I visited an online grocer that runs its own warehouses and its own repair bay. They want a robot that drives on top of their storage grid in both directions, stops over a cell, draws a tote up into its body and carries it away. It may occupy only one cell. They would take 1,000 a year, and we should aim at a works cost of 14,000 euro.

**Grid**
- Cells are 760 x 560 mm. Robots pass in neighbouring cells with 5 mm between them.
- The wheel tracks are flat. On the opening side of each stands a lip 6 mm high, 33 mm inside the cell boundary. The opening is 660 x 460 mm.
- Headroom is 1,200 mm above the track.
- The lowest tote's rim lies 6.4 m below the track.
- The rails are dusty, and drinks get spilt on them.

**Totes**
- 650 x 450 x 360 mm, 35 kg when full.
- The rim has four slots, 8 mm deep and 42 mm along the long side, centred 210 mm across and 180 mm along from the middle. It also has four 22 mm holes, at 208 and 293 mm.

**Performance**
- Travel at 3.5 m/s or more, with 1.5 m/s² under a full tote. Hoist at 1.2 m/s or more.
- Five hours between charges at a mean draw of 200 W. Their 48 V chargers press two contacts, 56 mm apart, down onto the robot.
- At most 140 kg empty. A recovery vehicle lifts a dead robot, tote included, by a hook from above.
- Emergency stop to IEC 60204-1, category 1. From top speed it must stand within 4 m, also if the power fails, and a power failure must not drop a tote.

They pay for every repair, so wheels and hoisting parts must come out without stripping the body.

We cut, fold and machine metal. We have no welders to spare, and no single tool may cost more than 20,000 euro.

**Design reasoning**

## 47.5 mm a side

The 5 mm passing gap makes the robot 755 x 555 mm. The tote needs a cavity of 660 x 460, so each side keeps (555 − 460) / 2 = 47.5 mm for wall, wheels, their lift and the cover. Everything bulky goes above the tote.

I take 120 kg empty and 155 kg laden. One wheel set carries that on two sides: 155 x 9.81 / 2 = 760 N a side, 380 N a wheel at rest. In hard braking the leading wheel can take nearly all of its side's 760 N.

## Changing direction without steering

| Choice | Alternative | Why it loses |
|---|---|---|
| Two crosswise wheel sets, each lifted | Steered wheels | A 165 mm wheel can't swivel in 47.5 mm |
| All four sides lift | One fixed set, the other pushed down past it | Saves two lifts, but with both sets down to park, the moving pair stands in mid-stroke and hangs on its brakes |
| Hub motors | Geared motors | Over 100 mm long, so they stand in the tote's way; placed above, their belts must follow the lift |
| Crank and lever | Self-locking 16 x 4 screw | Slides through 7.5 turns for every 30 mm, which wears its nut |
| Steel tape | 2.5 mm rope | 8.5 m takes 29 turns, 73 mm of drum, and the rope wanders sideways by as much |
| One hoist motor | Four | Four brakes, and software must keep the gripper level |

## Wheels that slide on the wall

From the cavity outward come a 2 mm wall, a 2 mm gap, a 6 mm carrier plate and a wheel that ends 37 mm beyond it: 47 mm in all. Each carrier holds two wheels and their driver board, and runs on two profile rails screwed to the corner posts.

The lift's crank has a throw of 7 mm and turns about 150 degrees for 30 mm of stroke. With the wheels down, crank and rod are in line, so the weight doesn't turn the motor. The raised tyres clear the 6 mm lip by 24 mm, and the lowered ones run 1 mm beside it.

Spills decide the wheel's sealing: sealed bearings, and a cover over an O-ring in front of them.

## Four tapes, one motor

A servo drives two cross shafts by toothed belts, 24 to 48 teeth. Each shaft turns two spools, and rollers lead the 20 x 0.1 mm tapes down to the gripper's corners. A 70 mm roller bends the tape to 190,000 x 0.1 / 70 = 270 MPa. The pull adds 42 x 9.81 / 4 / 2 mm² = 52 MPa, counting 7 kg for the gripper. Keepers and guides hold a slack tape on its spool and roller.

The gripper's tapered pins find the rim's holes, and four pairs of wings spread in its slots. Their ledges lie under their shafts, so the tote's weight keeps them shut, and the worm gear motors lock themselves. Four switches must report the rim seated before the latches shut.

The gripper stops 430 mm above the track. The wings hold the rim 4 mm below it, so the tote's floor hangs at 430 − 4 − 360 = 66 mm, clear of the lips.

## Torque needed and available

| Axis | Needs | Has |
|---|---|---|
| Wheel | 155 x 1.5 / 4 x 0.0825 = 4.8 Nm, plus rolling drag | 4 Nm rated, 12 peak |
| Lift crank | 760 N x 2.3 (lever) x 7 mm = 12 Nm at most | 18 Nm rated |
| Hoist gearbox | 412 N x 48 mm / 2 = 9.9 Nm | 11.5 Nm rated |
| Hoist brake, at the shafts | 20 Nm | 5 x 5 x 2 = 50 Nm |
| Latch | Friction of unloaded wings | 3 Nm rated |

The wheels exceed their rating while accelerating and braking.

## Bolted metal, formed covers

With no welders, the frame is four extruded posts, folded walls and decks, all screwed together. A steel injection mould for a 610 mm wide skirt would exceed the tool limit, so the covers are thermoformed. The cost aim also rules out turning 8,000 wheel shells a year from 149 mm bar, three quarters of which would become chips. They are forged.

| Pieces | Material | Process | What it asks of the shape |
|---|---|---|---|
| Posts | Aluminium 6063-T6 | Extruded, milled, drilled | One section, turned end for end for the other hand |
| Walls, decks, gripper frame, side panels | Aluminium 5052-H32 | Laser, folded | Even thickness, reliefs at folds |
| Carriers, lift plates | Aluminium 6061-T6 | Laser, drilled, tapped | Flat |
| Wheel shells, stator carriers | Aluminium 6061-T6 | Forged, turned | 3° draft on the forging |
| Axles | Steel C45 | Forged, turned, ground | 3° draft on the forging |
| Tyres | Polyurethane (TPU) | Moulded onto the shell | Channel and key holes |
| Cranks, lug pins, hoist shafts | Steel C45 | Turned, ground | Round seats |
| Levers, rods, links | Steel S355 | Laser, reamed | Flat |
| Tape anchors | 42CrMo4 | Laser, folded, hardened | 8 mm bend radius |
| Latch gears | 16MnCr5 | Hobbed, hardened | Free run-out for the hob |
| Rollers | Acetal | Turned | Round |
| Spool keepers, tape guides | Acetal | Laser, tapped | Flat |
| End covers, skirts, hood | PC-ABS V0 | Thermoformed, routed | 3 to 4° draft |

Bought are the motors, rails, bearings, belts, tapes, sensors, battery and hoist drive.

## One cable across each slide

As each carrier has its own driver, a single supply and bus cable crosses to it in a loop. Two more drivers on the upper deck run the lifts. The gripper's six-core cable winds on a spring reel with a slip ring. It hangs above the tote, never beside it. Its 6 mm jacket ends in the gripper's cable anchor: the way on to the board bends to a radius of about 18 mm, and the jacket would want four diameters, 24 mm. From there the cores, each about 1.3 mm thick, run in a braided sleeve.

## Building it and getting back in

1. Build the hoist on its deck.
2. Screw on the side walls with their posts, then the end walls.
3. Lower in the upper deck with its electronics, and fit the lift drives.
4. Fit the carriers with their wheels, then the gripper from below.
5. Add the battery, roof beams, hood, levers and covers.

Slots in the walls let a straight driver reach each wheel's four axle screws from the cavity, so a hub motor comes off on the robot. Belts and tapes are changed through hand holes behind the side panels.

## Check against the brief

- **Plan and passing gap:** met as drawn, 755 x 554 mm over covers, wheels and screw heads for 755 x 555; the end covers' tolerance must lie inward.
- **Headroom:** met, 1,085 mm of 1,200 to the antenna tips.
- **Reach:** met, 7.6 m of travel less 0.43 m is 7.17 m below the track, for 6.4.
- **Tote:** met. The cavity leaves 5 mm a side, and the wings lock in slots of 39 to 46 mm, for 42.
- **Stopping over a cell:** to be tested; a tote has 5 mm a side in the opening.
- **Travel speed:** met by the motors' rating, 463 rpm on 165 mm, or 4 m/s for 3.5.
- **Acceleration:** within peak torque; motor heating is to be tested.
- **Hoist speed:** met, 1.4 m/s for 1.2 on the nearly empty spool.
- **Running time:** met by a new battery, 48 V x 25 Ah = 1,200 Wh for 1,000. Aged below 83% it falls short, so its life to that point must be worked out.
- **Charging:** met, two roof contacts 56 mm apart.
- **Mass:** about 120 kg by estimate, to be weighed.
- **Recovery:** a lifting eye on a steel beam takes the laden robot's 1.5 kN at about a third of the beam's yield; to be tested.
- **Emergency stop:** the circuit follows category 1. At 2.8 m/s² it takes 4² / 5.6 = 2.9 m, plus up to a 0.76 m cell to stand over one: 3.6 m of 4. That isn't shown: braking unloads the trailing wheels, and the leading pair's 12 Nm alone gives 2 x 12 / 0.0825 / 155 = 1.9 m/s², or 4.3 m. The trailing wheels' grip on wet rails must be worked out and the top speed lowered to suit, then tested with the drives' firmware.
- **Stop when the power fails:** missed. A resistor across the 48 V supply, into which the rolling motors feed, brakes the robot in about 6 m by estimate. I chose this to avoid eight friction brakes, but it can't stay: before release, a buffer must keep the wheel drivers braking at 2.8 m/s² when the battery drops out, which gives the 2.9 m above if the wheels grip. Its size, and how to keep the resistor from draining it, have to be worked out and tested, and it takes room on the upper deck.
- **Tote held when the power fails:** met at rest by the hoist brake and self-locking latches. Stopping a moving load is to be tested.
- **Dust and spills:** to be tested. The front fan blows in unfiltered air and needs a filter, which isn't drawn.
- **Repairs:** missed in part. Wheels, belts and tapes are reached as asked, but the hoist motor and the cable reel come out upward, with the upper deck removed. No robot should ship until the hoist deck has a screwed hatch that lets both down into the cavity; its size, the reel's place and the deck's stiffness are still open. Changing the battery takes the hood and roof beam off, which is the price of putting it in the middle.
- **Cost:** not costed, and neither are the tools; quotes must show 14,000 euro a robot and 20,000 a tool before release. The single hoist motor, forged wheels, folded frame and thermoformed covers serve the cost aim; twelve wheel and lift motors work against it.

The model has no buffer, hatch or fan filter yet.

design.py (build123d, millimetres) builds the pieces and their assembly, and ends with product, the parts list, where each made piece names the folder of its shop programs. Its other words: bodies: what moves as one, the first standing still; joins: how the copies of a body hold; joints: a tree, each at 0 in the pose drawn; stops: copies that meet at the end of a range; loops: pins that close a linkage; couples: gears, screws, belts and cables; rolls: how it runs on the floor; springs: their two ends; cables: drawn only; order: each copy with the way it comes from, and how far; show: about six seconds of the product at work; along: threaded on before the wire is fixed; carries: the load of its use; yearly: how many are made in a year; spec: the ratings, loads, sizes and flows of such a product; drives: what moves each axis; tools: tool points with their payload; harnesses: wires and cables with their ends, holds and runs, cut to length. Part 1 of 5:

FILE: design.py
"""Single-cell grid robot for grocery totes: eight hub-motor wheels on four lifting carriers, a tape hoist and a gripper."""

from collections import defaultdict
from functools import cache
from math import acos, asin, atan2, cos, degrees, dist, radians, sin, tan

from build123d import *


# Each face of the robot has its own frame: u to the right, v up from the rail, w outward from the tote cavity.
CELL, PASSING_GAP = (560, 760), 5
WIDTH, LENGTH = (size - PASSING_GAP for size in CELL)
CAVITY_X, CAVITY_Y = 230, 330  # half sizes, for a tote of 650 x 450 x 360
SKIN = WIDTH / 2 - CAVITY_X
CLEAR = {3: 3.4, 4: 4.5, 5: 5.5, 6: 6.6, 10: 11}  # ISO 273 medium
PITCH = {3: 0.5, 4: 0.7, 5: 0.8, 6: 1, 8: 1.25, 10: 1.5}
PRESS_HOLE = {"CLINCH M5": 6.4, "STANDOFF M3": 4.2, "STANDOFF M4": 7.1}
TIE_SLOT, TIE_SPAN = (9, 6), 14  # two slots leave a bridge for a cable tie
TIGHT, EASY = 0.012, 0.02  # bearing seats: interference under a pressed ring, play under a clamped one
HUB_TIGHT = 0.035  # P7 for C3 bearings: the wheel's aluminium hub still grips at 70 C
FORGE_DRAFT = 3

# Posts and walls
WALL_T, WALL_FOOT = 2, 20
POST_X, POST_Y = CAVITY_X + WALL_T, 309  # the inner corner
POST_W, POST_D, POST_R = 38, 30, 3
POST_FOOT, POST_TOP = 15, 830
POST_VOID, POST_VOID_R = [(8, 5), (34, 5), (34, 25), (14, 25), (14, 17), (8, 17)], 2
POST_RELIEF, POST_THREAD = 0.6, 10  # in the corners where the walls butt; depth of the blind threads
POST_FACE = POST_Y + POST_D - CAVITY_Y  # w of the face toward the end
WALL_SCREW_Y, WALL_SCREW_Z, WALL_SCREW_HEAD = 320, (60, 240, 420, 600, 770), 8  # flush in the cavity
END_SCREW_U, END_SCREW_Z = 236, (40, 160, 280, 400, 530, 650, 755)
SIDE_WALL_U, SIDE_WALL_TOP, SIDE_WALL_NECK = 327, 905, 318
END_WALL_U, END_WALL_TOP = 242, 828
LEAD_IN, LEAD_IN_ANGLE = 10, 30  # tongues at the cavity's corners catch a tote that hangs 10 aside
SIDE_LEAD_IN_U, END_LEAD_IN_U = (286, 308), (150, 226)
BAND_SCREWS = [(-115, 757), (15, 757), (155, 757), (250, 785)]  # bonding studs
TIE_PLATE_U, TIE_PLATE_FOOT, TIE_PLATE_T = 268, 778, 3
TIE_PLATE_SCREWS = [(s * u, v) for s in (-1, 1) for u in (250, 262) for v in (794, 818)]
VENT_SLOT, VENTS = (16, 8), [(s * (78 + 23 * k), 795) for s in (-1, 1) for k in range(5)]
FAN_AT, FAN_SIZE, FAN_DEPTH, FAN_HOLES = (-124, 788), 60, 15, 50
FAN_GRILLE, FAN_SLOT_W = [(4.5, 56), (13.5, 50), (22.5, 34)], 6.5  # height and length of the slots
PAD_Z = 497

# Decks
DECK_T, DECK_FLANGE = 3, 30
HOIST_DECK_Z, UPPER_DECK_Z = 503, 655  # their top faces
HOIST_DECK_FLANGES = (600, 440)
UPPER_DECK_Y, UPPER_DECK_FLANGES, UPPER_DECK_LIP = 285, (550, 440), 20
SIDE_DECK_SCREW_U, END_DECK_SCREW_U = (-225, -90, 150, 225), (-195, -115, 115, 195)  # no carrier passes over their heads
HOIST_SCREW_Z, UPPER_SCREW_Z = 520, 635
HAND_HOLE, HAND_HOLES = (120, 84), [(u, 578) for u in (-200, 50, 200)]  # behind the carrier's windows: to the tapes, and between them to the belts
DECK_PORTS, DECK_PORT_D = [(85, 62), (90, 110), (-88, -74), (172, 10)], 36

# Wheel unit; z runs outward from the carrier's face
TYRE_D, TYRE_Z, TYRE_EDGE = 165, (8, 32), 2
RIM_D, RIM_Z, RIM_CHAMFER = 149, (1.5, 37), 1.5
TYRE_SEAT_D = 146.6  # the floor of a channel, whose lips hold the tyre sideways
TYRE_KEYS, TYRE_KEY, TYRE_KEY_Z = 8, (5, 2.5), 28  # holes in that floor, which the melt fills: across and deep
DISC_D, DISC_T, DISC_SCREW_R = 141, 3, 30
BIG_BEARING = (20, 27, 42, 12)  # 6004: bore, inner ring, outside, width
WHEEL_BEARING_Z = (4.5, 18.5)  # a rib of the hub stands between them
WEB_Z, WEB_FILLET, HUB_D, HUB_Z, HUB_LIP_D = 29, 1.5, 50, WHEEL_BEARING_Z[0], 37
MAGNET_D, MAGNET_Z = (127.5, 140), (8, 24)
STATOR_D, STATOR_Z = (84, 126), (9, 23)
LEAD_R, LEAD_D, LEAD_NOTCH, LEAD_Z = 55, 11.5, 12, -3  # the potted lead exit
CODE_RING_D = (96, 116)
SEAL_D, SEAL_DEPTH = 48, 1.55  # step for an O-ring 44 x 2 of 40 Shore A, which one screw squeezes
AXLE_FLANGE_D, AXLE_FLANGE_T, AXLE_PILOT_D, AXLE_Z, AXLE_BORE = 80, 3, 26, (-4, 33.4), 10
AXLE_BORE_END = 24  # blind, so that no way leads past the cover's seal
AXLE_SCREW_R = 33  # four M6
AXLE_ACCESS_W = 15  # slots in the wall pass these screws and their driver at any height of the carrier
CIRCLIP_GROOVE, CIRCLIP_SLOT = 19, 1.3  # DIN 471 20
SEAT_DISC_D, SEAT_DISC_Z, SEAT_SHOULDER_D, SEAT_BORE = 138, (1, 4), 92, 54
AXLE_V = TYRE_D / 2

# Measuring wheel; z runs outward from the carrier's face
ODO_D, ODO_BESIDE, ODO_RIM_D, ODO_Z = 64, 108, 58, (15, 34)
ODO_CORD, ODO_TREAD_Z = 5, (22, 29)  # O-rings as tread
SMALL_BEARING = (8, 12.5, 22, 7)  # 608
ODO_BEARING_Z, ODO_FOOT_D, ODO_LIP_D, ODO_THREAD = 19, 16, 19, 9
READ_HEAD, READ_HEAD_AT, READ_HEAD_ANGLE, READ_HEAD_SCREWS = (28, 24, 7), 29, 45, [(9, -6), (9, 6)]
# Its sprung arm, from the wheel's axle: 2.5 of travel either way, with 13 N on the rail
ARM_Z, ARM_R = (1, 5), 5
ARM_OUTLINE = [(-9, -9), (53, -9), (53, 18), (78, 18), (78, 40), (20, 40), (-9, 11)]
ARM_PIVOT, ARM_STOP, ARM_STOP_HOLE, ARM_TAIL = (44, 0), (48, 30), 10.5, (72, 26)
ARM_SWING = round(degrees(asin((ARM_STOP_HOLE - 7) / 2 / dist(ARM_PIVOT, ARM_STOP))), 1)
ARM_SPRING = dict(wire=1, outer=8, active_coils=18, free_length=31, fitted_length=42)
SPRING_POST_D, SPRING_Z = 5, 11
SPRING_ANCHOR = (ARM_TAIL[0], ARM_TAIL[1] + ARM_SPRING["fitted_length"] + SPRING_POST_D)

# Carriers; v is measured with the wheels down
STROKE, SIDE_RISE = 30, 20
CARRIER_W, CARRIER_T = 10, 6  # w of the outer face
SIDE_WHEEL_U, END_WHEEL_U = 208, 195
SIDE_CARRIER_U, SIDE_CARRIER_TOP, END_CARRIER_U, END_CARRIER_TOP, CARRIER_FOOT = 283, 720, 230, 480, 18
SIDE_WINDOWS = [(-245, 455, -75, 665), (-10, 506, 110, 620), (140, 455, 245, 665), (-240, 290, -115, 425), (115, 290, 240, 425)]
END_WINDOWS = [(-170, 220, -110, 440), (110, 220, 170, 440), (25, 350, 85, 440)]
END_TONGUE, SIDE_TONGUE = (-105, -20, 586), (44, 92)  # left, right and top; size about the carrier's top
LEAD_SLOT_R, LEAD_SLOT_W = 108, 14
CELL_SENSOR, CELL_SENSOR_V, CELL_SENSOR_SCREWS = (64, 30, 24), 31, [(-26, 6), (26, 6)]

# Guides: MGN15 rails and blocks
RAIL_W, RAIL_H, RAIL_L, RAIL_PITCH, RAIL_HOLES = 15, 10, 310, 40, 8
BLOCK_W, BLOCK_L, BLOCK_H, BLOCK_HOLES, BLOCK_SPAN = 32, 42, 16, (25, 20), 230
SIDE_RAIL_W, SIDE_RAIL_Z, END_RAIL_U, END_RAIL_Z = 19, 470, 251, 355
RAIL_SEAT_W, RAIL_SEAT = 20, 1  # milled into the posts; the rail is pushed against the outer edge
SIDE_RAIL_U, END_RAIL_W = POST_Y + RAIL_SEAT, POST_FACE - RAIL_SEAT
BRACKET_T, BRACKET_L = 5, BLOCK_SPAN + BLOCK_L
SIDE_BRACKET_STEM, SIDE_BRACKET_SCREW_U = 257, 268
END_BRACKET_FOOT, END_BRACKET_WEB, END_BRACKET_SCREW_U = 184, 207, 195
BRACKET_SCREW_V = (-115, 0, 115)
SLIDE, SLIDE_Z, SLIDE_SLOT, SLIDE_SCREWS = (16, 40, 36), 200, (6.3, 18), [(0, -12), (0, 12)]  # steadies a side carrier above its wheel
SLIDE_W = CARRIER_W - CARRIER_T / 2

# Wheel lift, as on the blue side. The ends have it mirrored and lower; the service side repeats it in view
CRANK_AT, PIVOT_AT, STOP_AT, LUG_U = (-75, 867), (-170, 770), (62, 870), 45
END_LIFT_DROP = 180
THROW = 7
LINK_L, LINK_EYE, LINK_T = 72, 22, 8
LEVER_MID, LEVER_L, LEVER_EYE, LEVER_DEPTH = 98, 242, 20, 28
LINK_SEAT, BUSH = 14, (8, 10, 9.5, 15, 1)  # ISO 3547 flanged bush: bore, outside, length, flange, its thickness
ROD_BUSH = (10, 12, 9, 18, 1)  # the rod bears 2.3 times the carrier's load
SHOULDER = {8: (6, 11, 13, 5.5), 10: (8, 13, 16, 7)}  # ISO 7379: thread, its length, head, its height
LEVER_SEAT = LINK_SEAT + BUSH[4] + LINK_T
LEVER_POST_D = 22
PIVOT_FLANGE, PIVOT_SCREW_R, PIVOT_SEAT_MOUTH, PIVOT_THREAD = (48, 5), 18, 23, 14  # behind the lift plate
LUG_PILOT, LUG_FLANGE_D, JOURNAL_L, LUG_SCREW_R, LUG_THREAD = (10, 5.5), 32, 10, 12, 9
CRANK_BEARING = (25, 28.8, 37, 7)  # 6805
LIFT_PLATE_T, LIFT_PLATE_R, LIFT_PLATE_SCREWS = 8, (45, 26), [(24, -27), (24, 27), (106, -18), (106, 18)]
LIFT_DRAW, END_LIFT_STEP = 24, (16, 11)  # a lift drive leaves its wall inward; at the ends it steps over the upper deck's edge on the way
HOUSING_D, HOUSING_T, HOUSING_BOSS_D, HOUSING_L, HOUSING_BORE = 82, 20, 44, 41.5, 34
CRANK_BEARING_Z = (4, 26, 33)  # from the gearhead's face: the pair at the pin bears 1.5 kN a ring at most
CRANK_COLLAR_D, CRANK_COLLAR_Z = 28, CRANK_BEARING_Z[2] + CRANK_BEARING[3]
CRANK_SLEEVE_Z = (CRANK_BEARING_Z[0] + CRANK_BEARING[3], CRANK_BEARING_Z[1])
GEARHEAD_PILOT, GEARHEAD_PILOT_L, GEARHEAD_SCREW_R, GEARHEAD_SHAFT = 50, 3, 35, 14  # size 60 flange
GEARHEAD_KEY, CRANK_KEYWAY, CRANK_RELIEF = (5, 12), (5.03, 2.3), (19.6, 17, 20)  # DIN 6885 B 5 x 5 x 12; the keyway runs out in a groove
GEARHEAD_W = -LIFT_PLATE_T - HOUSING_T
LIFT_GLAND = (0, -36, -120)
CRANK_Z, CRANK_BORE_DEPTH, CRANK_THREAD = (4, LINK_SEAT - GEARHEAD_W), 17, 15  # from the gearhead's face
PROX, LIFT_SENSOR_AT, PROX_SCREWS = (32, 18, 19), (-36, 786), [(-12, 0), (12, 0)]  # the lever covers its face, 3 off, with the wheels down
PROX_HOLE = 13  # passes the lead's plug

# Covers
COVER_T, COVER_DRAFT, COVER_RIM, ARCH_R = 2.5, 4, 20, 90
SPACER_L = 32
COVER_FACE = CARRIER_W + SPACER_L + COVER_T
CROWN_EXTRA = 0.1  # a formed sheet stays thickest where it first meets the tool
END_COVER_U, END_COVER_V, END_COVER_CORNERS, END_COVER_EDGE = 272, (28, 520), (30, 25), 10
DIMPLE_D, DIMPLE_DEPTH, DIMPLE_HOLE = (13, 27), 5, 6
DIMPLES = [(44 * i, 330 + 45 * k) for i in range(-5, 6) for k in range(4)]
END_COVER_CORNER_SCREWS, END_COVER_MID_SCREWS = [(s * 220, v) for s in (-1, 1) for v in (330, 465)], [(0, 330), (0, 420), (0, 56)]
SKIRT_U, SKIRT_V, SKIRT_CORNERS, SKIRT_EDGE = 305, (22, 276), (26, 14), 7
SKIRT_SCREWS = [(u, 261) for u in (-265, -125, -105, -15, 85, 105, 240)] + [(0, 56)]
CREASE, CREASES, CREASE_DEPTH, CREASE_FLANK = (85, 8), [(-117, 175), (117, 175)], 1, 70
ODO_NOTCH_R = 36
UPPER_COVER_U, UPPER_COVER_V, UPPER_COVER_RIM, UPPER_COVER_CORNER, UPPER_COVER_EDGE = 272, (552, 777), 30, 22, 8
UPPER_COVER_SCREWS, PLUG_HOLE = [(s * 200, v) for s in (-1, 1) for v in (570, 759)], 25
PANEL_U, PANEL_V, PANEL_T, PANEL_DEPTH, PANEL_LIP, PANEL_LIP_ANGLE = 284, (279, 718), 1.5, 23, 14, 10
PANEL_TOP_SCREWS, PANEL_FOOT_SCREWS = ([(s * 262, v) for s in (-1, 1)] for v in (700, 300))
PULL, PULL_AT = (64, 22), [(-162, 681), (144, 681)]
PULL_SCREWS = [(u + 46, v) for u, v in PULL_AT]
LIP_NOTCH, LIP_NOTCHES = (16, 4), [108 * k for k in range(-2, 3)]
FOLD_SLOT, FOLD_SLOT_V = (8, 6), [300 + 100 * k for k in range(5)]  # across both side folds of the service panel: reach and width
PANEL_SEAM = (166, 1.5)  # between the pulls

# Top tier
ROOF_Z, HOOD, HOOD_T, HOOD_CORNER, HOOD_EDGE, HOOD_DRAFT = 925, (484, 686), 3, 22, 12, 3
HOOD_FOOT, CAP_GAP = POST_TOP + 1, 0.5
HOOD_SLOTS = [(CRANK_AT, HOUSING_BOSS_D + 4), (STOP_AT, LEVER_POST_D + 4)]
HOOD_RIBS, HOOD_RIB, HOOD_RIB_FLANK = (83, 98, 113), (13, 74, 1), 78  # on the blue side: width, length and height
END_PLATE, END_PLATE_AT, PLATE_T, PLATE_R = (296, 54), (-22, 876), 1, 3
SIDE_PLATE, SIDE_PLATE_AT = (190, 54), {"right": [(-215, 882), (215, 865)], "left": [(-215, 882)]}
BEAM_W, BEAM_FLANGE, BEAM_TAB, BEAM_SCREWS = 56, 40, 85, [(0, 848), (0, 868)]
CHARGE_BEAM_W, CHARGE_BEAM_FLANGE, CHARGE_WINDOW = 88, 25, (170, 30)
EYE_WASHER = (10.5, 30, 2.5)  # ISO 7093
SWITCH_AT = (120, 290)
HOOD_SCREWS, CAP_SCREWS = [(-190, 0), (190, 0)], [(-80, 0), (80, 0)]
CAP_D, CAP_H, CAP_SLOPE, CAP_EDGE = 250, 24.5, 30, 25
EYE_D, EYE_SPAN, EYE_Z, EYE_THREAD = 10, 60, (903, 1035), 32
LAMP_AT, BUTTON_AT, PANEL_HOLE = (-193, 272), (189, -298), 22.5  # IEC 60947-5-1 panel holes
ANTENNA_AT, ANTENNA_H, SMA_HOLE = [(-130, 265), (130, -265)], 160, 6.5
MODEM, MODEM_AT, MODEM_SCREWS, MODEM_PORT = (140, 100, 28), (0, 180), [(-58, 0), (58, 0)], (84, 30)
CHARGE_BLOCK, CHARGE_AT, CHARGE_PAD, CHARGE_POLES = (110, 70, 38), (0, -214), (40, 56, 4), [(-28, 0), (28, 0)]
CHARGE_ARCH, CHARGE_CORNER, CHARGE_PAD_R, CHARGE_SEAT = (34, 14), 8, 6, (40.4, 56.4, 2)
CHARGE_SCREWS, CHARGE_SCREW_SEAT = [(0, -26), (0, 26)], (10, 20)  # counterbore and height of its floor

# Hoist
HOIST_Z, SHAFT_Y, HOIST_TRAVEL = 590, 199, 7600
SHAFT_D, SHAFT_SHOULDER_X, SHAFT_END_X, SHAFT_THREAD = 22, 137, 180, 12
KEY, KEY_SEAT, KEY_RISE, KEYWAY_W = (6, 22), 3.5, 2.8, 5.98  # DIN 6885 A 6 x 6 x 22 in a P9 keyway
SPOOL_KEY_X, HUB_KEYWAY_W = 165, 6.05  # D10
SPOOL_CORE_D, SPOOL_FLANGE_D, SPOOL_HUB_D, SPOOL_NOSE_D, SPOOL_DISH_D = 90, 105, 40, 27, 76
SPOOL_Z, SPOOL_DISH_Z = (3, 22.5, 25.5, 46.5, 49.5), 31.5  # ends of nose, hub, flange, core and flange
TAPE_W, TAPE_CORD, TAPE_COIL_D, TAPE_X, TAPE_Y = 20, 2, 95.8, 185, 305
TAPE_SCREW_SINK = 0.3  # its head lies under the first turn
PILLOW_T, PILLOW_R, PILLOW_SCREW, PILLOW_THREAD, PILLOW_LIP_D = 15, 32, 24, 15, 37
PULLEY_TEETH, BELT_W, BELT_T, BELT_X = (24, 48), 25, 2, (70, 102)  # HTD 5M
PULLEY_D = (37.06, 75.25)
GEARBOX_X, GEARBOX_PILOT, GEARBOX_SCREW_R, GEARBOX_SHAFT = 40, 70, 45, 19  # size 80 flange
ANGLE_T = 6
MOTOR_BRACKET, MOTOR_BRACKET_SCREWS = (100, 135, 70), [(x, y) for x in (-35, 35) for y in (-28, -58)]
STRUT, STRUT_OPENING, STRUT_R = (129, 12), (274, 109), 20  # height and thickness; a hand reaches the belts through the opening
TAPE_ROLLER_D, TAPE_ROLLER_Z = 70, 530  # 700 tape thicknesses: it bends the tape to 270 MPa
TAPE_ROLLER_RIM, TAPE_WINDOW, TAPE_WINDOW_Y = (76, 2.75), (34, 70), 272
TAPE_ROLLER_Y = TAPE_Y - (TAPE_ROLLER_D + TAPE_CORD) / 2
KEEPER_R, KEEPER_BAND, KEEPER_T = 49.5, 10, 15  # 1.6 off the full coil, and 3 down between the flanges
KEEPER_FOOT, KEEPER_SCREWS, KEEPER_THREAD = 32, (-52, -36), 12
GUIDE_R, GUIDE_T, GUIDE_RUN, GUIDE_FOOT, GUIDE_SCREWS = 37, 20, 65, 16, [(46, -5), (46, 5)]  # 1 down between the roller's rims
ROLLER_D, ROLLER_L, ROLLER_PIN_L = 50, 27.5, 30
TENSIONER_Y, TENSIONER_OFF, TENSIONER_TRAVEL = 117, 14, 20  # takes up a belt of 598 to 602
TENSIONER_Z = (HOIST_Z + TENSIONER_OFF, HOIST_Z - TENSIONER_OFF)  # on the slack runs: over the front belt, under the back one
ROLLER_BRACKET, ROLLER_BRACKET_SCREWS = (40, 13, 42), [(-11, -30), (11, -30)]  # width, height over the pin, foot
REEL_ARM, REEL_ANGLE, REEL_D, REEL_W, REEL_SCREWS, REEL_HOLE = 136, 55, 130, 60, [(-35, 0), (35, 0)], 28  # its cable lies in three layers
REEL_CABLE_D, REEL_BOW_R, REEL_BOW_Z = 6, 45, (-1, 8)  # the bow's centre and underside
HOME_SENSOR_AT = (0, -296)  # over the gripper's flag

# Gripper; z runs up from its underside
GRIPPER_Z, GRIPPER, GRIPPER_T = 430, (450, 650, 48), 2
GRIPPER_LEAN, GRIPPER_NOTCH = (8, 15), 36  # the side and end flanges lean in, and stop short of the corners
HOME_FLAG, HOME_FLAG_Z = (30, 30), 45  # 6 under the home sensor's face when the gripper meets its buffers
GRIPPER_WINDOWS = [(s * 142, 0, 86, 200) for s in (-1, 1)] + [(0, s * 260, 280, 64) for s in (-1, 1)]
CORNER_GUIDE = [(8, 0), (15, 14), (15, 26), (6, 52)]  # radius and height
CORNER_GUIDE_AT, CORNER_GUIDE_THREAD = (213, 313), 16  # 2 of play in the cavity and the grid's shaft
LATCH_Y, LATCH_Z, LATCH_SWING = 180, 29, 14
LATCH_SHAFT_D, LATCH_FLAT, LATCH_THREAD = 8, 3, 9
LATCH_BLOCK, LATCH_BLOCK_X, LATCH_BLOCK_SCREW, LATCH_BLOCK_THREAD = (15, 70, 34), 200.5, 25, 12
GEAR_BLOCK_X = -11.5
WING_X, WING_T, WING_BOSS, WING_SLOT = 210, 3, 9, (7, 58)
WING_LEG = [(-8, -3), (-13, -41), (-8, -57), (3, -44), (3, -41), (-5, -41), (-5, -27), (7, -3)]  # a pair locks in a slot of 39 to 46
GEAR_MODULE, GEAR_TEETH, GEAR_FACE, GEAR_HUB_D, GEAR_L, GEAR_BACKLASH, GEAR_X = 1.5, 32, 8, 18, 17, 0.08, -20
GEAR_BORE = LATCH_SHAFT_D + 0.02
LATCH_SPAN = GEAR_MODULE * GEAR_TEETH
LATCH_MOTOR_X, LATCH_MOTOR_SCREWS = -57, [(x, y) for x in (-10, 10) for y in (8, -34)]
PIN_AT, PIN_D, PIN_TIP_D, PIN_L, PIN_TAPER, PIN_THREAD = (208, 293), 20, 5, 70, 40, 16  # the points find holes that lie 8.5 aside
ANCHOR, ANCHOR_T, ANCHOR_BEND_R, CLAMP_H, CLAMP_SCREW_Z = (24, 52), 4, 8, 26, (27, 39)
# Each anchor is a leaf spring of about 40 N/mm. A rail clamps its root, and a latch block stands on its tab.
LEAF_X, LEAF_Y, LEAF_TAPER_Y, LEAF_SLIT = (155, 189), (110, 176), (220, 280), 4
LEAF_TAB_X, LEAF_TAB_Y = 207.5, (143, 215)
GRIPPER_RAIL, GRIPPER_RAIL_X, GRIPPER_RAIL_SCREW_Y = (25, 360, 15), sum(LEAF_X) / 2, (122, 150)
SEAT_SWITCH, SEAT_SWITCH_AT, SEAT_SWITCH_SCREWS = (14, 34, 22), (209, 252), [(0, -12), (0, 12)]  # over the tote's rim
PLUNGER_D, PLUNGER_OUT, PLUNGER_TRAVEL = 6, 8, 6  # it switches after 3; a seated rim, 3.3 under the frame, presses it 4.7
LEVELLING = 4  # either way; a tooth of the belt is 6.3 of tape
GRIPPER_BOARD_AT = (-28, -70)
TOTE_SENSOR_AT, TOTE_SENSOR_SCREWS = (40, 110), [(-15, 0), (15, 0)]

# Electrics
BOARD_T, BOARD_R, BOARD_HOLE, STANDOFF_L, BOARD_INSET = 1.6, 3, 3.2, 12, 6
DRIVER_BOARD, MAIN_BOARD, GRIPPER_BOARD = (150, 100), (104, 170), (90, 72)
END_DRIVER_V, SIDE_DRIVER_V = 272, 390
LIFT_DRIVER_AT, POWER_BOARD_AT = (145, -60), (168, 135)
FUSE_POST = (11, 10)  # a fifth standoff backs the power board's fuses
BATTERY, BATTERY_SCREWS = (110, 300, 210), [(x, y) for x in (-64, 64) for y in (-132, 132)]
STOP_BRAKE = (110, 70, 56)
# Bought boxes: size, place on their deck, and the two screws in their feet
BOXES = {
    "Contactor": ((46, 46, 58), (5, 252), 31),
    "Fuse holder": ((60, 26, 22), (20, 190), 38),
    "Converter": ((70, 44, 30), (100, 252), 42),
    "Computer": ((110, 80, 36), (-35, -228), 62),
    "Hoist drive": ((120, 80, 40), (-50, 115), 67),
    "Braking resistor": ((150, 40, 20), (0, 275), 83),
    "Hold-up module": ((50, 44, 45), (-85, 208), 32),
}
# Cable ways: wall grommet and clip, and ties as (u, v, direction)
TRUNK_D, GROMMET_HOLE, GROMMET_Z, CLIP_Z, CLIP_H = 8, 28, 562, 615, 14
SIDE_TRUNK_U, END_TRUNK_U = (-110, -30), (-165, -85)  # the fixed and the moving leg
END_CARRIER_TIES = {"motor": [(48, 146, 90)], "sensor": [(20, 150, 90)], "trunk": [(-85, 565, 90), (-85, 455, 90), (-48, 385, 90)]}
SIDE_CARRIER_TIES = {"motor": [(50, 258, 90), (52, 150, 90)], "sensor": [(24, 280, 90), (22, 150, 90)], "trunk": [(-30, 595, 90), (-48, 515, 90)]}
END_WALL_TIES = {"trunk": (-165, 670, 90), "home": (-35, 640, 90), "fan": (-182, 764, 0), "hood 1": (-70, 744, 0), "hood 2": (40, 750, 0), "hood 3": (150, 750, 0)}
UPPER_DECK_TIES = {
    "right": (178, -60, 90),
    "front 1": (20, -10, 90),
    "front 2": (20, -110, 90),
    "front 3": (20, -175, 90),
    "front 4": (-118, -262, 0),
    "left 1": (5, 105, 0),
    "left 2": (-140, 100, 0),
    "lift 1": (-5, 50, 0),
    "lift 2": (-66, -5, 90),
    "link 1": (0, 77, 0),
    "link 2": (-102, 0, 90),
    "network 1": (-62, -100, 90),
    "network 2": (-62, 22, 90),
    "network 3": (-62, 88, 90),
    "front sensor": (145, -235, 90),
    "back sensor": (-145, 235, 90),
}
HOIST_DECK_TIE, GRIPPER_TIE, SIDE_WALL_TIE = (-25, 215, 90), (30, 40, 90), (105, 850, 0)
SEAT_TIES = [(128, 208, 0), (84, 130, 90), (84, 0, 90)]  # in each quarter, for the seat switches' leads
STUDS, STUD_L, RING_T, TERMINAL_NUT_H = {"Contactor": 13, "Fuse holder": 18}, 9, 1, 4.7  # two M5 terminals, from the middle

UP = (Align.CENTER, Align.CENTER, Align.MIN)


# ---------------------------------------------------------------- features that many pieces share


def polar(r, angle, about=(0, 0)):
    return about[0] + r * cos(radians(angle)), about[1] + r * sin(radians(angle))


def heading(a, b):
    return degrees(atan2(b[1] - a[1], b[0] - a[0]))


def bolt_circle(r, first=45, about=(0, 0)):
    return [polar(r, first + 90 * k, about) for k in range(4)]


def corners(x, y):
    return [(-x, -y), (x, -y), (x, y), (-x, y)]


def laid(at, spots):
    """Spots of a piece, in the frame in which it stands at that place."""
    return [tuple((at * Pos(*spot)).position)[:2] for spot in spots]


def rounds(spots, d, z0, z1, on=Plane.XY, mode=Mode.ADD):
    with Locations(on.offset(z0)), Locations(*spots):
        Cylinder(d / 2, z1 - z0, align=UP, mode=mode)


def disc(d, z0, z1, on=Plane.XY):
    rounds([(0, 0)], d, z0, z1, on)


def drill(spots, d, z0, z1, on=Plane.XY):
    rounds(spots, d, z0, z1, on, Mode.SUBTRACT)


def bore(d, z0, z1, on=Plane.XY):
    drill([(0, 0)], d, z0, z1, on)


def countersink(spots, d, depth, on):
    """Clearance holes with a seat for an ISO 10642 head, down from a plane."""
    with Locations(on), Locations(*spots):
        CounterSinkHole(CLEAR[d] / 2, 1.12 * d, depth, 90)


def slab(size, z0, z1, r=0, spots=((0, 0),), on=Plane.XY, mode=Mode.ADD):
    with BuildSketch(on.offset(z0)) as plan:
        with Locations(*spots):
            RectangleRounded(size[0], size[1], r) if r else Rectangle(size[0], size[1])
    extrude(plan.sketch, z1 - z0, mode=mode)


def pocket(size, z0, z1, r=0, spots=((0, 0),), on=Plane.XY):
    slab(size, z0, z1, r, spots, on, Mode.SUBTRACT)


def slots(spots, size, z0, z1, angle=0, on=Plane.XY):
    with BuildSketch(on.offset(z0)) as plan:
        with Locations(*spots):
            SlotOverall(*size, rotation=angle)
    extrude(plan.sketch, z1 - z0, mode=Mode.SUBTRACT)


def tie_bridges(ties, z0, z1):
    slots([Pos(u, v) * Rot(Z=angle) * Pos(0, s * TIE_SPAN / 2) for u, v, angle in ties for s in (-1, 1)], TIE_SLOT, z0, z1)


def turned(points, mode=Mode.ADD):
    """Revolves a half section of (radius, z) points about z."""
    with BuildSketch(Plane.XZ) as half:
        Polygon(*points, align=None)
    revolve(half.sketch, Axis.Z, mode=mode)


def flange(root, out, way, width, leg, t, angle=90, r=0):
    """A bend of inside radius r, or else t, and its straight leg. root: the middle of the edge, on the sheet's inner face;
    out: the direction in which the sheet ends there; way: 1 folds up, -1 down."""
    out, up, r = Vector(*polar(1, out)), Vector(0, 0, way), r or t
    with BuildSketch(Plane(root, x_dir=out, z_dir=out.cross(up))) as section:
        with BuildLine():
            inner, outer = CenterArc((0, r), r, -90, angle), CenterArc((0, r), r + t, -90, angle)
            run = Vector(*polar(leg, angle))
            Polyline(inner @ 1, inner @ 1 + run, outer @ 1 + run, outer @ 1)
            Line(inner @ 0, outer @ 0)
        make_face()
    extrude(section.sketch, width / 2, both=True)


def tapered_bar(eyes):
    """The outline round eyes of (x, radius) in a row, joined by their tangents."""
    with BuildSketch() as plan:
        for (xa, ra), (xb, rb) in zip(eyes, eyes[1:]):
            lean = degrees(acos((ra - rb) / (xb - xa)))
            Polygon(polar(ra, -lean, (xa, 0)), polar(rb, -lean, (xb, 0)), polar(rb, lean, (xb, 0)), polar(ra, lean, (xa, 0)), align=None)
        for x, r in eyes:
            with Locations((x, 0)):
                Circle(r)
    return plan.sketch


def pan(outline, rim, face, edge, draft_angle, wall=0):
    """The solid under a thermoformed skin, from its rim to its face; with wall, the room inside that skin."""
    with BuildPart() as solid:
        with BuildSketch(Plane.XY.offset(rim)):
            add(outline)
            if wall:
                offset(amount=-wall / cos(radians(draft_angle)))
        extrude(amount=face - wall - rim, taper=draft_angle)
        fillet(solid.faces().sort_by(Axis.Z)[-1].edges(), edge - wall)
    return solid.part


def drafted(depth):
    return depth * tan(radians(FORGE_DRAFT))


# ---------------------------------------------------------------- where things stand

RIGHT = Plane((CAVITY_X, 0, 0), x_dir=(0, 1, 0), z_dir=(1, 0, 0)).location
FRONT = Plane((0, -CAVITY_Y, 0), x_dir=(1, 0, 0), z_dir=(0, -1, 0)).location
HALF_TURN, FLIP = Rot(Z=180), Rot(X=180)
BOTH = (Location(), HALF_TURN)
FACES = {"right": RIGHT, "left": HALF_TURN * RIGHT, "front": FRONT, "back": HALF_TURN * FRONT}
SIDES, ENDS = ("right", "left"), ("front", "back")
ALONG_X = Plane.YZ.location  # a piece's z along x, its x along y
HOIST_DECK, UPPER_DECK, ROOF, GRIP = (Pos(Z=z) for z in (HOIST_DECK_Z, UPPER_DECK_Z, ROOF_Z, GRIPPER_Z))
DECK_BOARDS = [(turn * Pos(*at), size) for at, size in ((LIFT_DRIVER_AT, DRIVER_BOARD), (POWER_BOARD_AT, MAIN_BOARD)) for turn in BOTH]
REEL_AT = Rot(Z=REEL_ANGLE) * Pos(X=-REEL_ARM)
MOTOR_BRACKET_AT = Pos(GEARBOX_X + ANGLE_T, 0) * Rot(Z=-90)
TAPE_ROLLERS = [turn * Pos(TAPE_X - ROLLER_PIN_L / 2, s * TAPE_ROLLER_Y) * Rot(Z=-90) for turn in BOTH for s in (-1, 1)]
TENSIONERS = [Pos(x - ROLLER_PIN_L / 2, s * TENSIONER_Y) * Rot(Z=-90) for x, s in zip(BELT_X, (-1, 1))]
PILLOW_X = SHAFT_SHOULDER_X + BIG_BEARING[3] - PILLOW_T
PILLOW_SCREWS = [(x, y + s * PILLOW_SCREW) for x, y in corners(PILLOW_X + PILLOW_T / 2, SHAFT_Y) for s in (-1, 1)]
STRUT_L = 2 * (SHAFT_Y - PILLOW_R)
STRUT_SCREWS = [(PILLOW_X + PILLOW_T / 2, s * (STRUT_L + STRUT_OPENING[0]) / 4) for s in (-1, 1)]
KEEPER_DECK_SCREWS = [spot for y in KEEPER_SCREWS for spot in corners(TAPE_X, SHAFT_Y + y)]
KEEPER_DECK_SCREWS += [spot for y, x in GUIDE_SCREWS for spot in corners(TAPE_X + x, TAPE_ROLLER_Y + y)]
GRIPPER_RAIL_SCREWS = [spot for y in GRIPPER_RAIL_SCREW_Y for spot in corners(GRIPPER_RAIL_X, y)]
LATCH_MOTOR_AT = Pos(LATCH_MOTOR_X, LATCH_Y - 1.5 * LATCH_SPAN)
LATCH_BLOCK_SCREWS = [(x, LATCH_Y + s * LATCH_BLOCK_SCREW) for x in (-LATCH_BLOCK_X, GEAR_BLOCK_X, LATCH_BLOCK_X) for s in (-1, 1)]
RAIL_SCREW_V = [RAIL_PITCH * (k - (RAIL_HOLES - 1) / 2) for k in range(RAIL_HOLES)]
BLOCK_SCREWS = corners(BLOCK_HOLES[0] / 2, BLOCK_HOLES[1] / 2)
BRACKET_BLOCK_SCREWS = [(x, y + s * BLOCK_SPAN / 2) for s in (-1, 1) for x, y in BLOCK_SCREWS]


def board_screws(size):
    return corners(size[0] / 2 - BOARD_INSET, size[1] / 2 - BOARD_INSET)


def box_screws(*names):
    return [(BOXES[name][1][0] + s * BOXES[name][2], BOXES[name][1][1]) for name in names for s in (-1, 1)]


def bracket_screws(side):
    u, z = (SIDE_BRACKET_SCREW_U, SIDE_RAIL_Z) if side else (END_BRACKET_SCREW_U, END_RAIL_Z)
    return [(s * u, z - STROKE / 2 + v) for s in (-1, 1) for v in BRACKET_SCREW_V]


def beam_screws(u):
    return laid(Pos(u, 0), BEAM_SCREWS)


def trunk_u(side):
    return SIDE_TRUNK_U if side else END_TRUNK_U


def meet(a, ra, b, rb, hand):
    """The point ra from a and rb from b, to the left (1) or right (-1) of the line from a to b."""
    d = dist(a, b)
    return polar(ra, heading(a, b) + hand * degrees(acos(min(1, (ra**2 + d**2 - rb**2) / (2 * ra * d)))), a)


# With the wheels down, crank and rod are in line, so that the robot's weight doesn't turn the motor.
LOW_TIP = polar(LEVER_L, heading(PIVOT_AT, meet(PIVOT_AT, LEVER_MID, CRANK_AT, LINK_L + THROW, -1)), PIVOT_AT)
LUG_V = LOW_TIP[1] - (LINK_L**2 - (LOW_TIP[0] - LUG_U) ** 2) ** 0.5


def lift_points(side, rise=0):
    """The pivots of a wheel lift whose carrier is raised so far."""
    lug = (LUG_U, LUG_V + rise)
    tip = meet(PIVOT_AT, LEVER_L, lug, LINK_L, 1)
    mid = polar(LEVER_MID, heading(PIVOT_AT, tip), PIVOT_AT)
    points = dict(crank=CRANK_AT, pivot=PIVOT_AT, stop=STOP_AT, sensor=LIFT_SENSOR_AT, lug=lug, tip=tip, mid=mid, pin=meet(CRANK_AT, THROW, mid, LINK_L, -1))
    return points if side else {name: (-u, v - END_LIFT_DROP) for name, (u, v) in points.items()}


def aimed(a, b, w=0):
    """A place at a, with its x toward b."""
    return Pos(*a, w) * Rot(Z=heading(a, b))


# ---------------------------------------------------------------- frame


def post_section():
    """The side wall butts against a lip and the end wall lies in a rebate, so that the walls' edges place the posts."""
    rebate_x, rebate_y, lip_y = END_WALL_U - POST_X, CAVITY_Y - POST_Y, SIDE_WALL_U - POST_Y
    with BuildSketch() as void:
        Polygon(*POST_VOID, align=None)
        fillet(void.vertices(), POST_VOID_R)
    with BuildSketch() as section:
        Polygon((0, 0), (POST_W, 0), (POST_W, POST_D), (rebate_x, POST_D), (rebate_x, rebate_y), (-WALL_T, rebate_y), (-WALL_T, lip_y), (0, lip_y), align=None)
        fillet(section.vertices().filter_by_position(Axis.X, -WALL_T, rebate_x), 0.5)
        fillet(section.vertices().group_by(Axis.X)[-1], POST_R)
        with Locations((rebate_x, rebate_y), (0, lip_y)):
            Circle(POST_RELIEF, mode=Mode.SUBTRACT)
        add(void.sketch, mode=Mode.SUBTRACT)
    return section.sketch


# The rails' seats: the middle of each on the post's face, with x along the post
RAIL_SEATS = [
    Plane((x + (RAIL_W - RAIL_SEAT_W) / 2, y, z), x_dir=(0, 0, 1), z_dir=(0, out, 0))
    for x, y, z, out in ((SIDE_RAIL_W - WALL_T, 0, SIDE_RAIL_Z, -1), (END_RAIL_U - POST_X, POST_D, END_RAIL_Z, 1))
]


@cache
def make_post_a():
    """Hollow extrusion; the origin is its inner corner at rail level."""
    section = post_section()
    with BuildPart() as post:
        extrude(Pos(Z=POST_FOOT) * section, POST_TOP - POST_FOOT)
        for seat in RAIL_SEATS:
            slots([(0, 0)], (RAIL_L + RAIL_SEAT_W, RAIL_SEAT_W), -RAIL_SEAT, 0, on=seat)
        for at, along, d, wall in post_holes():
            bore(d, 0, wall + 2 if wall else POST_THREAD, Plane(at, z_dir=along))
            if not wall:
                bore(d - PITCH[d], 0, POST_THREAD + 2, Plane(at, z_dir=along))
    return post.part


def post_holes():
    """Tapped holes as mouth, direction, thread and the wall they pass (none if blind): walls, rails, tie plate, slide."""
    thick, thin = POST_VOID[0]
    return [
        *[((0, WALL_SCREW_Y - POST_Y, z), (1, 0, 0), 5, thick) for z in WALL_SCREW_Z],
        *[((END_SCREW_U - POST_X, CAVITY_Y - POST_Y, z), (0, -1, 0), 4, None) for z in END_SCREW_Z],
        *[((SIDE_RAIL_W - WALL_T, RAIL_SEAT, SIDE_RAIL_Z + v), (0, 1, 0), 3, thin - RAIL_SEAT) for v in RAIL_SCREW_V],
        *[((END_RAIL_U - POST_X, POST_D - RAIL_SEAT, END_RAIL_Z + v), (0, -1, 0), 3, thin - RAIL_SEAT) for v in RAIL_SCREW_V],
        *[((u - POST_X, POST_D, v), (0, -1, 0), 4, thin) for u, v in TIE_PLATE_SCREWS if u > 0],
        *[((SLIDE_W - WALL_T, 0, SLIDE_Z + v), (0, 1, 0), 3, None) for _, v in SLIDE_SCREWS],
    ]


@cache
def make_post_b():
    with BuildPart() as post:
        mirror(make_post_a(), Plane.XZ)
    return post.part


def wall_features(side):
    """What both kinds of wall have: two lead-in tongues, slots behind the axles' screws, and the holes of a wheel lift and of its carrier's cable."""
    p, (near, far) = lift_points(side), SIDE_LEAD_IN_U if side else END_LEAD_IN_U
    for s in (-1, 1):
        flange((s * (near + far) / 2, WALL_FOOT, WALL_T), -90, 1, far - near, LEAD_IN, WALL_T, LEAD_IN_ANGLE)
    drill([p["crank"]], HOUSING_BOSS_D + 0.4, 0, WALL_T)
    drill([p["stop"]], CLEAR[6], 0, WALL_T)
    wheel_u, (du, dv) = SIDE_WHEEL_U if side else END_WHEEL_U, bolt_circle(AXLE_SCREW_R)[0]
    columns = [(s * wheel_u + k * du, AXLE_V + STROKE / 2) for s, k in corners(1, 1)]
    slots(columns, (2 * dv + STROKE + AXLE_ACCESS_W, AXLE_ACCESS_W), 0, WALL_T, 90)
    drill(laid(aimed(p["crank"], p["pivot"]), LIFT_PLATE_SCREWS), CLEAR[5], 0, WALL_T)
    drill([p["sensor"]], PROX_HOLE, 0, WALL_T)
    drill(laid(Pos(*p["sensor"]), PROX_SCREWS), CLEAR[3], 0, WALL_T)
    drill([(trunk_u(side)[0], GROMMET_Z)], GROMMET_HOLE, 0, WALL_T)
    drill([(trunk_u(side)[0], CLIP_Z)], CLEAR[4], 0, WALL_T)


SIDE_WALL_SCREWS = [(s * WALL_SCREW_Y, z) for s in (-1, 1) for z in WALL_SCREW_Z]
END_WALL_SCREWS = [(s * END_SCREW_U, z) for s in (-1, 1) for z in END_SCREW_Z]


@cache
def make_side_wall():
    with BuildPart() as wall:
        slab((2 * SIDE_WALL_U, END_WALL_TOP - WALL_FOOT), 0, WALL_T, 3, [(0, (END_WALL_TOP + WALL_FOOT) / 2)])
        slab((2 * SIDE_WALL_NECK, SIDE_WALL_TOP - WALL_FOOT), 0, WALL_T, 10, [(0, (SIDE_WALL_TOP + WALL_FOOT) / 2)])
        with Locations(FLIP), Locations(*[(u, -v) for u, v in SIDE_WALL_SCREWS]):
            CounterSinkHole(CLEAR[5] / 2, WALL_SCREW_HEAD / 2, WALL_T, 90)
        drill([spot for s in (-1, 0, 1) for spot in beam_screws(s * CHARGE_AT[1])], CLEAR[5], 0, WALL_T)
        drill(BAND_SCREWS, CLEAR[5], 0, WALL_T)
        drill([(u, z) for u in SIDE_DECK_SCREW_U for z in (HOIST_SCREW_Z, UPPER_SCREW_Z)], CLEAR[5], 0, WALL_T)
        pocket(HAND_HOLE, 0, WALL_T, 20, HAND_HOLES)
        drill([PIVOT_AT], LEVER_POST_D + 0.6, 0, WALL_T)
        tie_bridges([SIDE_WALL_TIE], 0, WALL_T)
        wall_features(True)
    return wall.part


@cache
def make_end_wall():
    with BuildPart() as wall:
        slab((2 * END_WALL_U, END_WALL_TOP - WALL_FOOT), 0, WALL_T, 3, [(0, (END_WALL_TOP + WALL_FOOT) / 2)])
        drill(END_WALL_SCREWS, CLEAR[4], 0, WALL_T)
        drill([(u, HOIST_SCREW_Z) for u in END_DECK_SCREW_U], CLEAR[5], 0, WALL_T)
        for v, length in FAN_GRILLE:
            slots(laid(Pos(*FAN_AT), [(0, -v), (0, v)]), (length, FAN_SLOT_W), 0, WALL_T)
        drill(laid(Pos(*FAN_AT), corners(FAN_HOLES / 2, FAN_HOLES / 2)[::2]), CLEAR[4], 0, WALL_T)
        drill(UPPER_COVER_SCREWS, PRESS_HOLE["STANDOFF M4"], 0, WALL_T)
        tie_bridges(END_WALL_TIES.values(), 0, WALL_T)
        (u, v), step = lift_points(False)["pivot"], END_LIFT_STEP[1]
        slots([(u, v + step / 2)], (LEVER_POST_D + 0.6 + step, LEVER_POST_D + 0.6), 0, WALL_T, 90)
        wall_features(False)
    return wall.part


@cache
def make_tie_plate():
    with BuildPart() as plate:
        slab((2 * TIE_PLATE_U, END_WALL_TOP - TIE_PLATE_FOOT), 0, TIE_PLATE_T, 3, [(0, (END_WALL_TOP + TIE_PLATE_FOOT) / 2)])
        drill(TIE_PLATE_SCREWS, CLEAR[4], 0, TIE_PLATE_T)
        slots(VENTS, VENT_SLOT, 0, TIE_PLATE_T)
    return plate.part

@cache
def make_hoist_deck():
    """The cavity's ceiling; z = 0 is its top face"""
    x, y, leg = CAVITY_X - 2 * DECK_T, CAVITY_Y - 2 * DECK_T, DECK_FLANGE - 2 * DECK_T
    with BuildPart() as deck:
        slab((2 * x, 2 * y), -DECK_T, 0, 2)
        for out in (0, 180):
            flange((*polar(x, out), 0), out, 1, HOIST_DECK_FLANGES[0], leg, DECK_T)
            flange((*polar(y, out + 90), 0), out + 90, 1, HOIST_DECK_FLANGES[1], leg, DECK_T)
        for name, face in FACES.items():
            drill([(u, HOIST_SCREW_Z - HOIST_DECK_Z) for u in (SIDE_DECK_SCREW_U if name in SIDES else END_DECK_SCREW_U)], PRESS_HOLE["CLINCH M5"], -DECK_T, 0, Plane(face))
        brackets = laid(MOTOR_BRACKET_AT, MOTOR_BRACKET_SCREWS) + [spot for at in TAPE_ROLLERS for spot in laid(at, ROLLER_BRACKET_SCREWS)]
        drill(PILLOW_SCREWS + STRUT_SCREWS + brackets + corners(LATCH_BLOCK_X, LATCH_Y), CLEAR[6], -DECK_T, 0)
        drill(KEEPER_DECK_SCREWS, CLEAR[4], -DECK_T, 0)
        half_span, behind = ROLLER_BRACKET_SCREWS[1]
        slots([at * Pos(0, behind) for at in TENSIONERS], (2 * half_span + TENSIONER_TRAVEL + CLEAR[6], CLEAR[6]), -DECK_T, 0)
        drill(laid(REEL_AT, REEL_SCREWS), CLEAR[5], -DECK_T, 0)
        bore(REEL_HOLE, -DECK_T, 0)
        pocket(TAPE_WINDOW, -DECK_T, 0, 5, corners(TAPE_X, TAPE_WINDOW_Y))
        drill([HOME_SENSOR_AT], PROX_HOLE, -DECK_T, 0)
        drill(laid(Pos(*HOME_SENSOR_AT), PROX_SCREWS), CLEAR[3], -DECK_T, 0)
        drill(box_screws("Hoist drive", "Braking resistor", "Hold-up module"), PRESS_HOLE["CLINCH M5"], -DECK_T, 0)
        tie_bridges([HOIST_DECK_TIE], -DECK_T, 0)
    return deck.part


@cache
def make_upper_deck():
    """Carries battery and boards; z = 0 is its top face"""
    x, y = CAVITY_X - 2 * DECK_T, UPPER_DECK_Y - 2 * DECK_T
    with BuildPart() as deck:
        slab((2 * x, 2 * y), -DECK_T, 0, 2)
        for out in (0, 180):
            flange((*polar(x, out), -DECK_T), out, -1, UPPER_DECK_FLANGES[0], DECK_FLANGE - 2 * DECK_T, DECK_T)
            flange((*polar(y, out + 90), -DECK_T), out + 90, -1, UPPER_DECK_FLANGES[1], UPPER_DECK_LIP - 2 * DECK_T, DECK_T)
        for name in SIDES:
            drill([(u, UPPER_SCREW_Z - UPPER_DECK_Z) for u in SIDE_DECK_SCREW_U], PRESS_HOLE["CLINCH M5"], -DECK_T, 0, Plane(FACES[name]))
        drill([spot for at, size in DECK_BOARDS for spot in laid(at, board_screws(size))] + laid(Pos(*POWER_BOARD_AT), [FUSE_POST]), PRESS_HOLE["STANDOFF M3"], -DECK_T, 0)
        drill(BATTERY_SCREWS + box_screws("Contactor", "Fuse holder", "Converter", "Computer"), PRESS_HOLE["CLINCH M5"], -DECK_T, 0)
        drill(DECK_PORTS, DECK_PORT_D, -DECK_T, 0)
        tie_bridges(UPPER_DECK_TIES.values(), -DECK_T, 0)
    return deck.part


def cross_beam(width, depth):
    """A channel between the side walls, whose flanges run right up to its end tabs; z = 0 is its top face."""
    x, y = CAVITY_X - 2 * DECK_T, width / 2 - 2 * DECK_T
    slab((2 * x, 2 * y), -DECK_T, 0)
    for out in (0, 180):
        flange((*polar(x, out), -DECK_T), out, -1, 2 * y - 2, BEAM_TAB - 2 * DECK_T, DECK_T)
        flange((*polar(y, out + 90), -DECK_T), out + 90, -1, 2 * x - 2, depth - 2 * DECK_T, DECK_T)
    drill([(u, v - ROOF_Z + HOOD_T) for u, v in BEAM_SCREWS], PRESS_HOLE["CLINCH M5"], -CAVITY_X, CAVITY_X, Plane.YZ)


@cache
def make_charge_beam():
    """Takes the charger's contact force off the hood"""
    with BuildPart() as beam:
        cross_beam(CHARGE_BEAM_W, CHARGE_BEAM_FLANGE)
        slots([(0, 0)], CHARGE_WINDOW, -DECK_T, 0)
        drill(CHARGE_SCREWS, PRESS_HOLE["CLINCH M5"], -DECK_T, 0)
    return beam.part


@cache
def make_roof_beam():
    """Carries the lifting eye: the laden robot's 1.5 kN strains it to a third of its yield"""
    with BuildPart() as beam:
        cross_beam(BEAM_W, BEAM_FLANGE)
        drill([(s * EYE_SPAN / 2, 0) for s in (-1, 1)], CLEAR[10], -DECK_T, 0)
        drill(HOOD_SCREWS + CAP_SCREWS, PRESS_HOLE["CLINCH M5"], -DECK_T, 0)
    return beam.part


@cache
def make_lifting_eye():
    """U-bolt by which the recovery vehicle lifts the robot."""
    r, leg = EYE_SPAN / 2, EYE_Z[1] - EYE_Z[0] - (EYE_SPAN + EYE_D) / 2
    with BuildPart() as eye:
        with BuildLine(Plane.XZ):
            Line((-r, 0), (-r, leg))
            ThreePointArc((-r, leg), (0, leg + r), (r, leg))
            Line((r, leg), (r, 0))
        with BuildSketch(), Locations((-r, 0)):
            Circle(EYE_D / 2)
        sweep()
    return eye.part


# ---------------------------------------------------------------- covers


def hood_form(wall=0):
    with BuildSketch() as outline:
        RectangleRounded(*HOOD, HOOD_CORNER)
    foot, narrower = HOOD_FOOT - ROOF_Z, 2 * wall * tan(radians(90 - HOOD_RIB_FLANK) / 2)
    with BuildPart() as form:
        add(pan(outline.sketch, foot, 0, HOOD_EDGE, HOOD_DRAFT, wall))
        with BuildSketch(Plane(Pos(HOOD[0] / 2, 0, foot) * ALONG_X * Rot(X=-HOOD_DRAFT)).offset(-wall - 0.1)), Locations(*[(u, 0) for u in HOOD_RIBS]):
            Rectangle(HOOD_RIB[0] - narrower, 2 * HOOD_RIB[1] - narrower)
        extrude(amount=HOOD_RIB[2], taper=HOOD_RIB_FLANK)
        split(bisect_by=Plane.XY.offset(foot))
    return form.part


def hood_holes():
    """Round holes in the roof, by diameter."""
    return {
        CLEAR[5]: HOOD_SCREWS + CAP_SCREWS + laid(Pos(*CHARGE_AT), CHARGE_POLES + CHARGE_SCREWS) + laid(Pos(*MODEM_AT), MODEM_SCREWS),
        SMA_HOLE: ANTENNA_AT,
        PANEL_HOLE: [LAMP_AT, BUTTON_AT, SWITCH_AT],
    }


HOOD_WINDOWS = [((0, 0), (EYE_SPAN + 26, 26)), (MODEM_AT, MODEM_PORT)]


@cache
def make_hood():
    """Top tier and lid in one; z = 0 is the roof."""
    with BuildPart() as hood:
        add(hood_form())
        add(hood_form(HOOD_T), mode=Mode.SUBTRACT)
        for d, spots in hood_holes().items():
            drill(spots, d, -HOOD_T, 0)
        for at, size in HOOD_WINDOWS:
            slots([at], size, -HOOD_T, 0)
        for name in SIDES:
            for (u, v), width in HOOD_SLOTS:
                slots([(u, HOOD_FOOT - ROOF_Z)], (2 * (v - HOOD_FOOT) + width, width), 0, 20, 90, Plane(FACES[name]))
    return hood.part


def cap_form(wall=0):
    with BuildSketch() as outline:
        Circle(CAP_D / 2)
    return pan(outline.sketch, CAP_GAP, CAP_H, CAP_EDGE, CAP_SLOPE, wall)


CAP_SLOT = (EYE_SPAN + EYE_D + 2, EYE_D + 2)


@cache
def make_roof_cap():
    with BuildPart() as cap:
        add(cap_form())
        add(cap_form(COVER_T), mode=Mode.SUBTRACT)
        slots([(0, 0)], CAP_SLOT, 0, CAP_H)
        drill(CAP_SCREWS, CLEAR[5], 0, CAP_H)
    return cap.part


@cache
def make_end_identity_plate():
    with BuildPart() as plate:
        slab(END_PLATE, 0, PLATE_T, PLATE_R)
    return plate.part


@cache
def make_side_identity_plate():
    with BuildPart() as plate:
        slab(SIDE_PLATE, 0, PLATE_T, PLATE_R)
    return plate.part


@cache
def make_charge_block():
    with BuildPart() as block:
        slab(CHARGE_BLOCK, 0, CHARGE_BLOCK[2], CHARGE_CORNER)
        pocket((CHARGE_BLOCK[0], CHARGE_ARCH[0]), 0, CHARGE_ARCH[1])
        pocket(CHARGE_SEAT, CHARGE_BLOCK[2] - CHARGE_SEAT[2], CHARGE_BLOCK[2], CHARGE_PAD_R, CHARGE_POLES)
        drill(CHARGE_POLES + CHARGE_SCREWS, CLEAR[5], 0, CHARGE_BLOCK[2])
        drill(CHARGE_SCREWS, *CHARGE_SCREW_SEAT, CHARGE_BLOCK[2])
    return block.part


@cache
def make_charge_pad():
    """Tinned copper contact"""
    with BuildPart() as pad:
        slab(CHARGE_PAD, 0, CHARGE_PAD[2], CHARGE_PAD_R)
        countersink([(0, 0)], 5, CHARGE_PAD[2], Plane.XY.offset(CHARGE_PAD[2]))
    return pad.part


def upper_cover_form(wall=0):
    with BuildSketch() as outline, Locations((0, sum(UPPER_COVER_V) / 2)):
        RectangleRounded(2 * UPPER_COVER_U, UPPER_COVER_V[1] - UPPER_COVER_V[0], UPPER_COVER_CORNER)
    return pan(outline.sketch, UPPER_COVER_RIM, COVER_FACE, UPPER_COVER_EDGE, COVER_DRAFT, wall)


PLUG_AT = (-LUG_U, UPPER_COVER_V[0] + 24)


@cache
def make_upper_cover():
    with BuildPart() as cover:
        add(upper_cover_form())
        add(upper_cover_form(COVER_T), mode=Mode.SUBTRACT)
        drill(UPPER_COVER_SCREWS, CLEAR[4], 0, SKIN)
        drill([PLUG_AT], PLUG_HOLE, 0, SKIN)  # a key reaches the carrier's link screw here
    return cover.part


def arched_outline(half, wheel_u, foot, top, radii):
    """A band above two wheels, with a tongue that runs down between them and on past its foot."""
    arch, tongue = AXLE_V + ARCH_R, wheel_u - ARCH_R
    right = [(tongue, foot - 40), (tongue, arch), (half, arch), (half, top)]
    with BuildSketch() as outline:
        Polygon(*right, *[(-u, v) for u, v in reversed(right)], align=None)
        for (u, v), r in zip(right, (20, ARCH_R, radii[1], radii[0])):
            fillet([c for c in outline.vertices() if dist((abs(c.X), c.Y), (u, v)) < 0.01], r)
    return outline.sketch


def trim_foot(foot):
    pocket((WIDTH, 100), 0, SKIN, 0, [(0, foot - 50)])


def odo_at(wheel_u):
    return ODO_BESIDE - wheel_u, ODO_D / 2


def arm_pose(side):
    """On a raised side carrier the measuring arm hangs at its stop."""
    return Pos(*ARM_PIVOT) * Rot(Z=ARM_SWING * side) * Pos(*ARM_PIVOT).inverse()


def odo_notch(wheel_u):
    """Room for the measuring wheel, open to the arch and the foot."""
    u, v = odo_at(wheel_u)
    pocket((4 * ODO_NOTCH_R, 4 * ODO_NOTCH_R), 0, SKIN, ODO_NOTCH_R, [(u - ODO_NOTCH_R, v - ODO_NOTCH_R)])


def end_cover_form(wall=0):
    outline = arched_outline(END_COVER_U, END_WHEEL_U, *END_COVER_V, END_COVER_CORNERS)
    floor, mouth = (d / 2 for d in DIMPLE_D)
    wider = wall * tan(atan2(DIMPLE_DEPTH, mouth - floor) / 2)
    with BuildPart() as form:
        add(pan(outline, COVER_RIM, SKIN, END_COVER_EDGE, COVER_DRAFT, wall))
        with Locations(Plane.XY.offset(SKIN - wall - DIMPLE_DEPTH)), Locations(*DIMPLES, END_COVER_MID_SCREWS[-1]):
            Cone(floor + wider, mouth + wider, DIMPLE_DEPTH, align=UP, mode=Mode.SUBTRACT)
    return form.part


END_COVER_SCREWS = END_COVER_CORNER_SCREWS + END_COVER_MID_SCREWS
END_COVER_VENTS = [spot for spot in DIMPLES if spot not in END_COVER_SCREWS]


@cache
def make_back_cover():
    with BuildPart() as cover:
        add(end_cover_form())
        add(end_cover_form(COVER_T), mode=Mode.SUBTRACT)
        trim_foot(END_COVER_V[0])
        drill(END_COVER_SCREWS, CLEAR[4], 0, SKIN)
        drill(END_COVER_VENTS, DIMPLE_HOLE, 0, SKIN)
    return cover.part
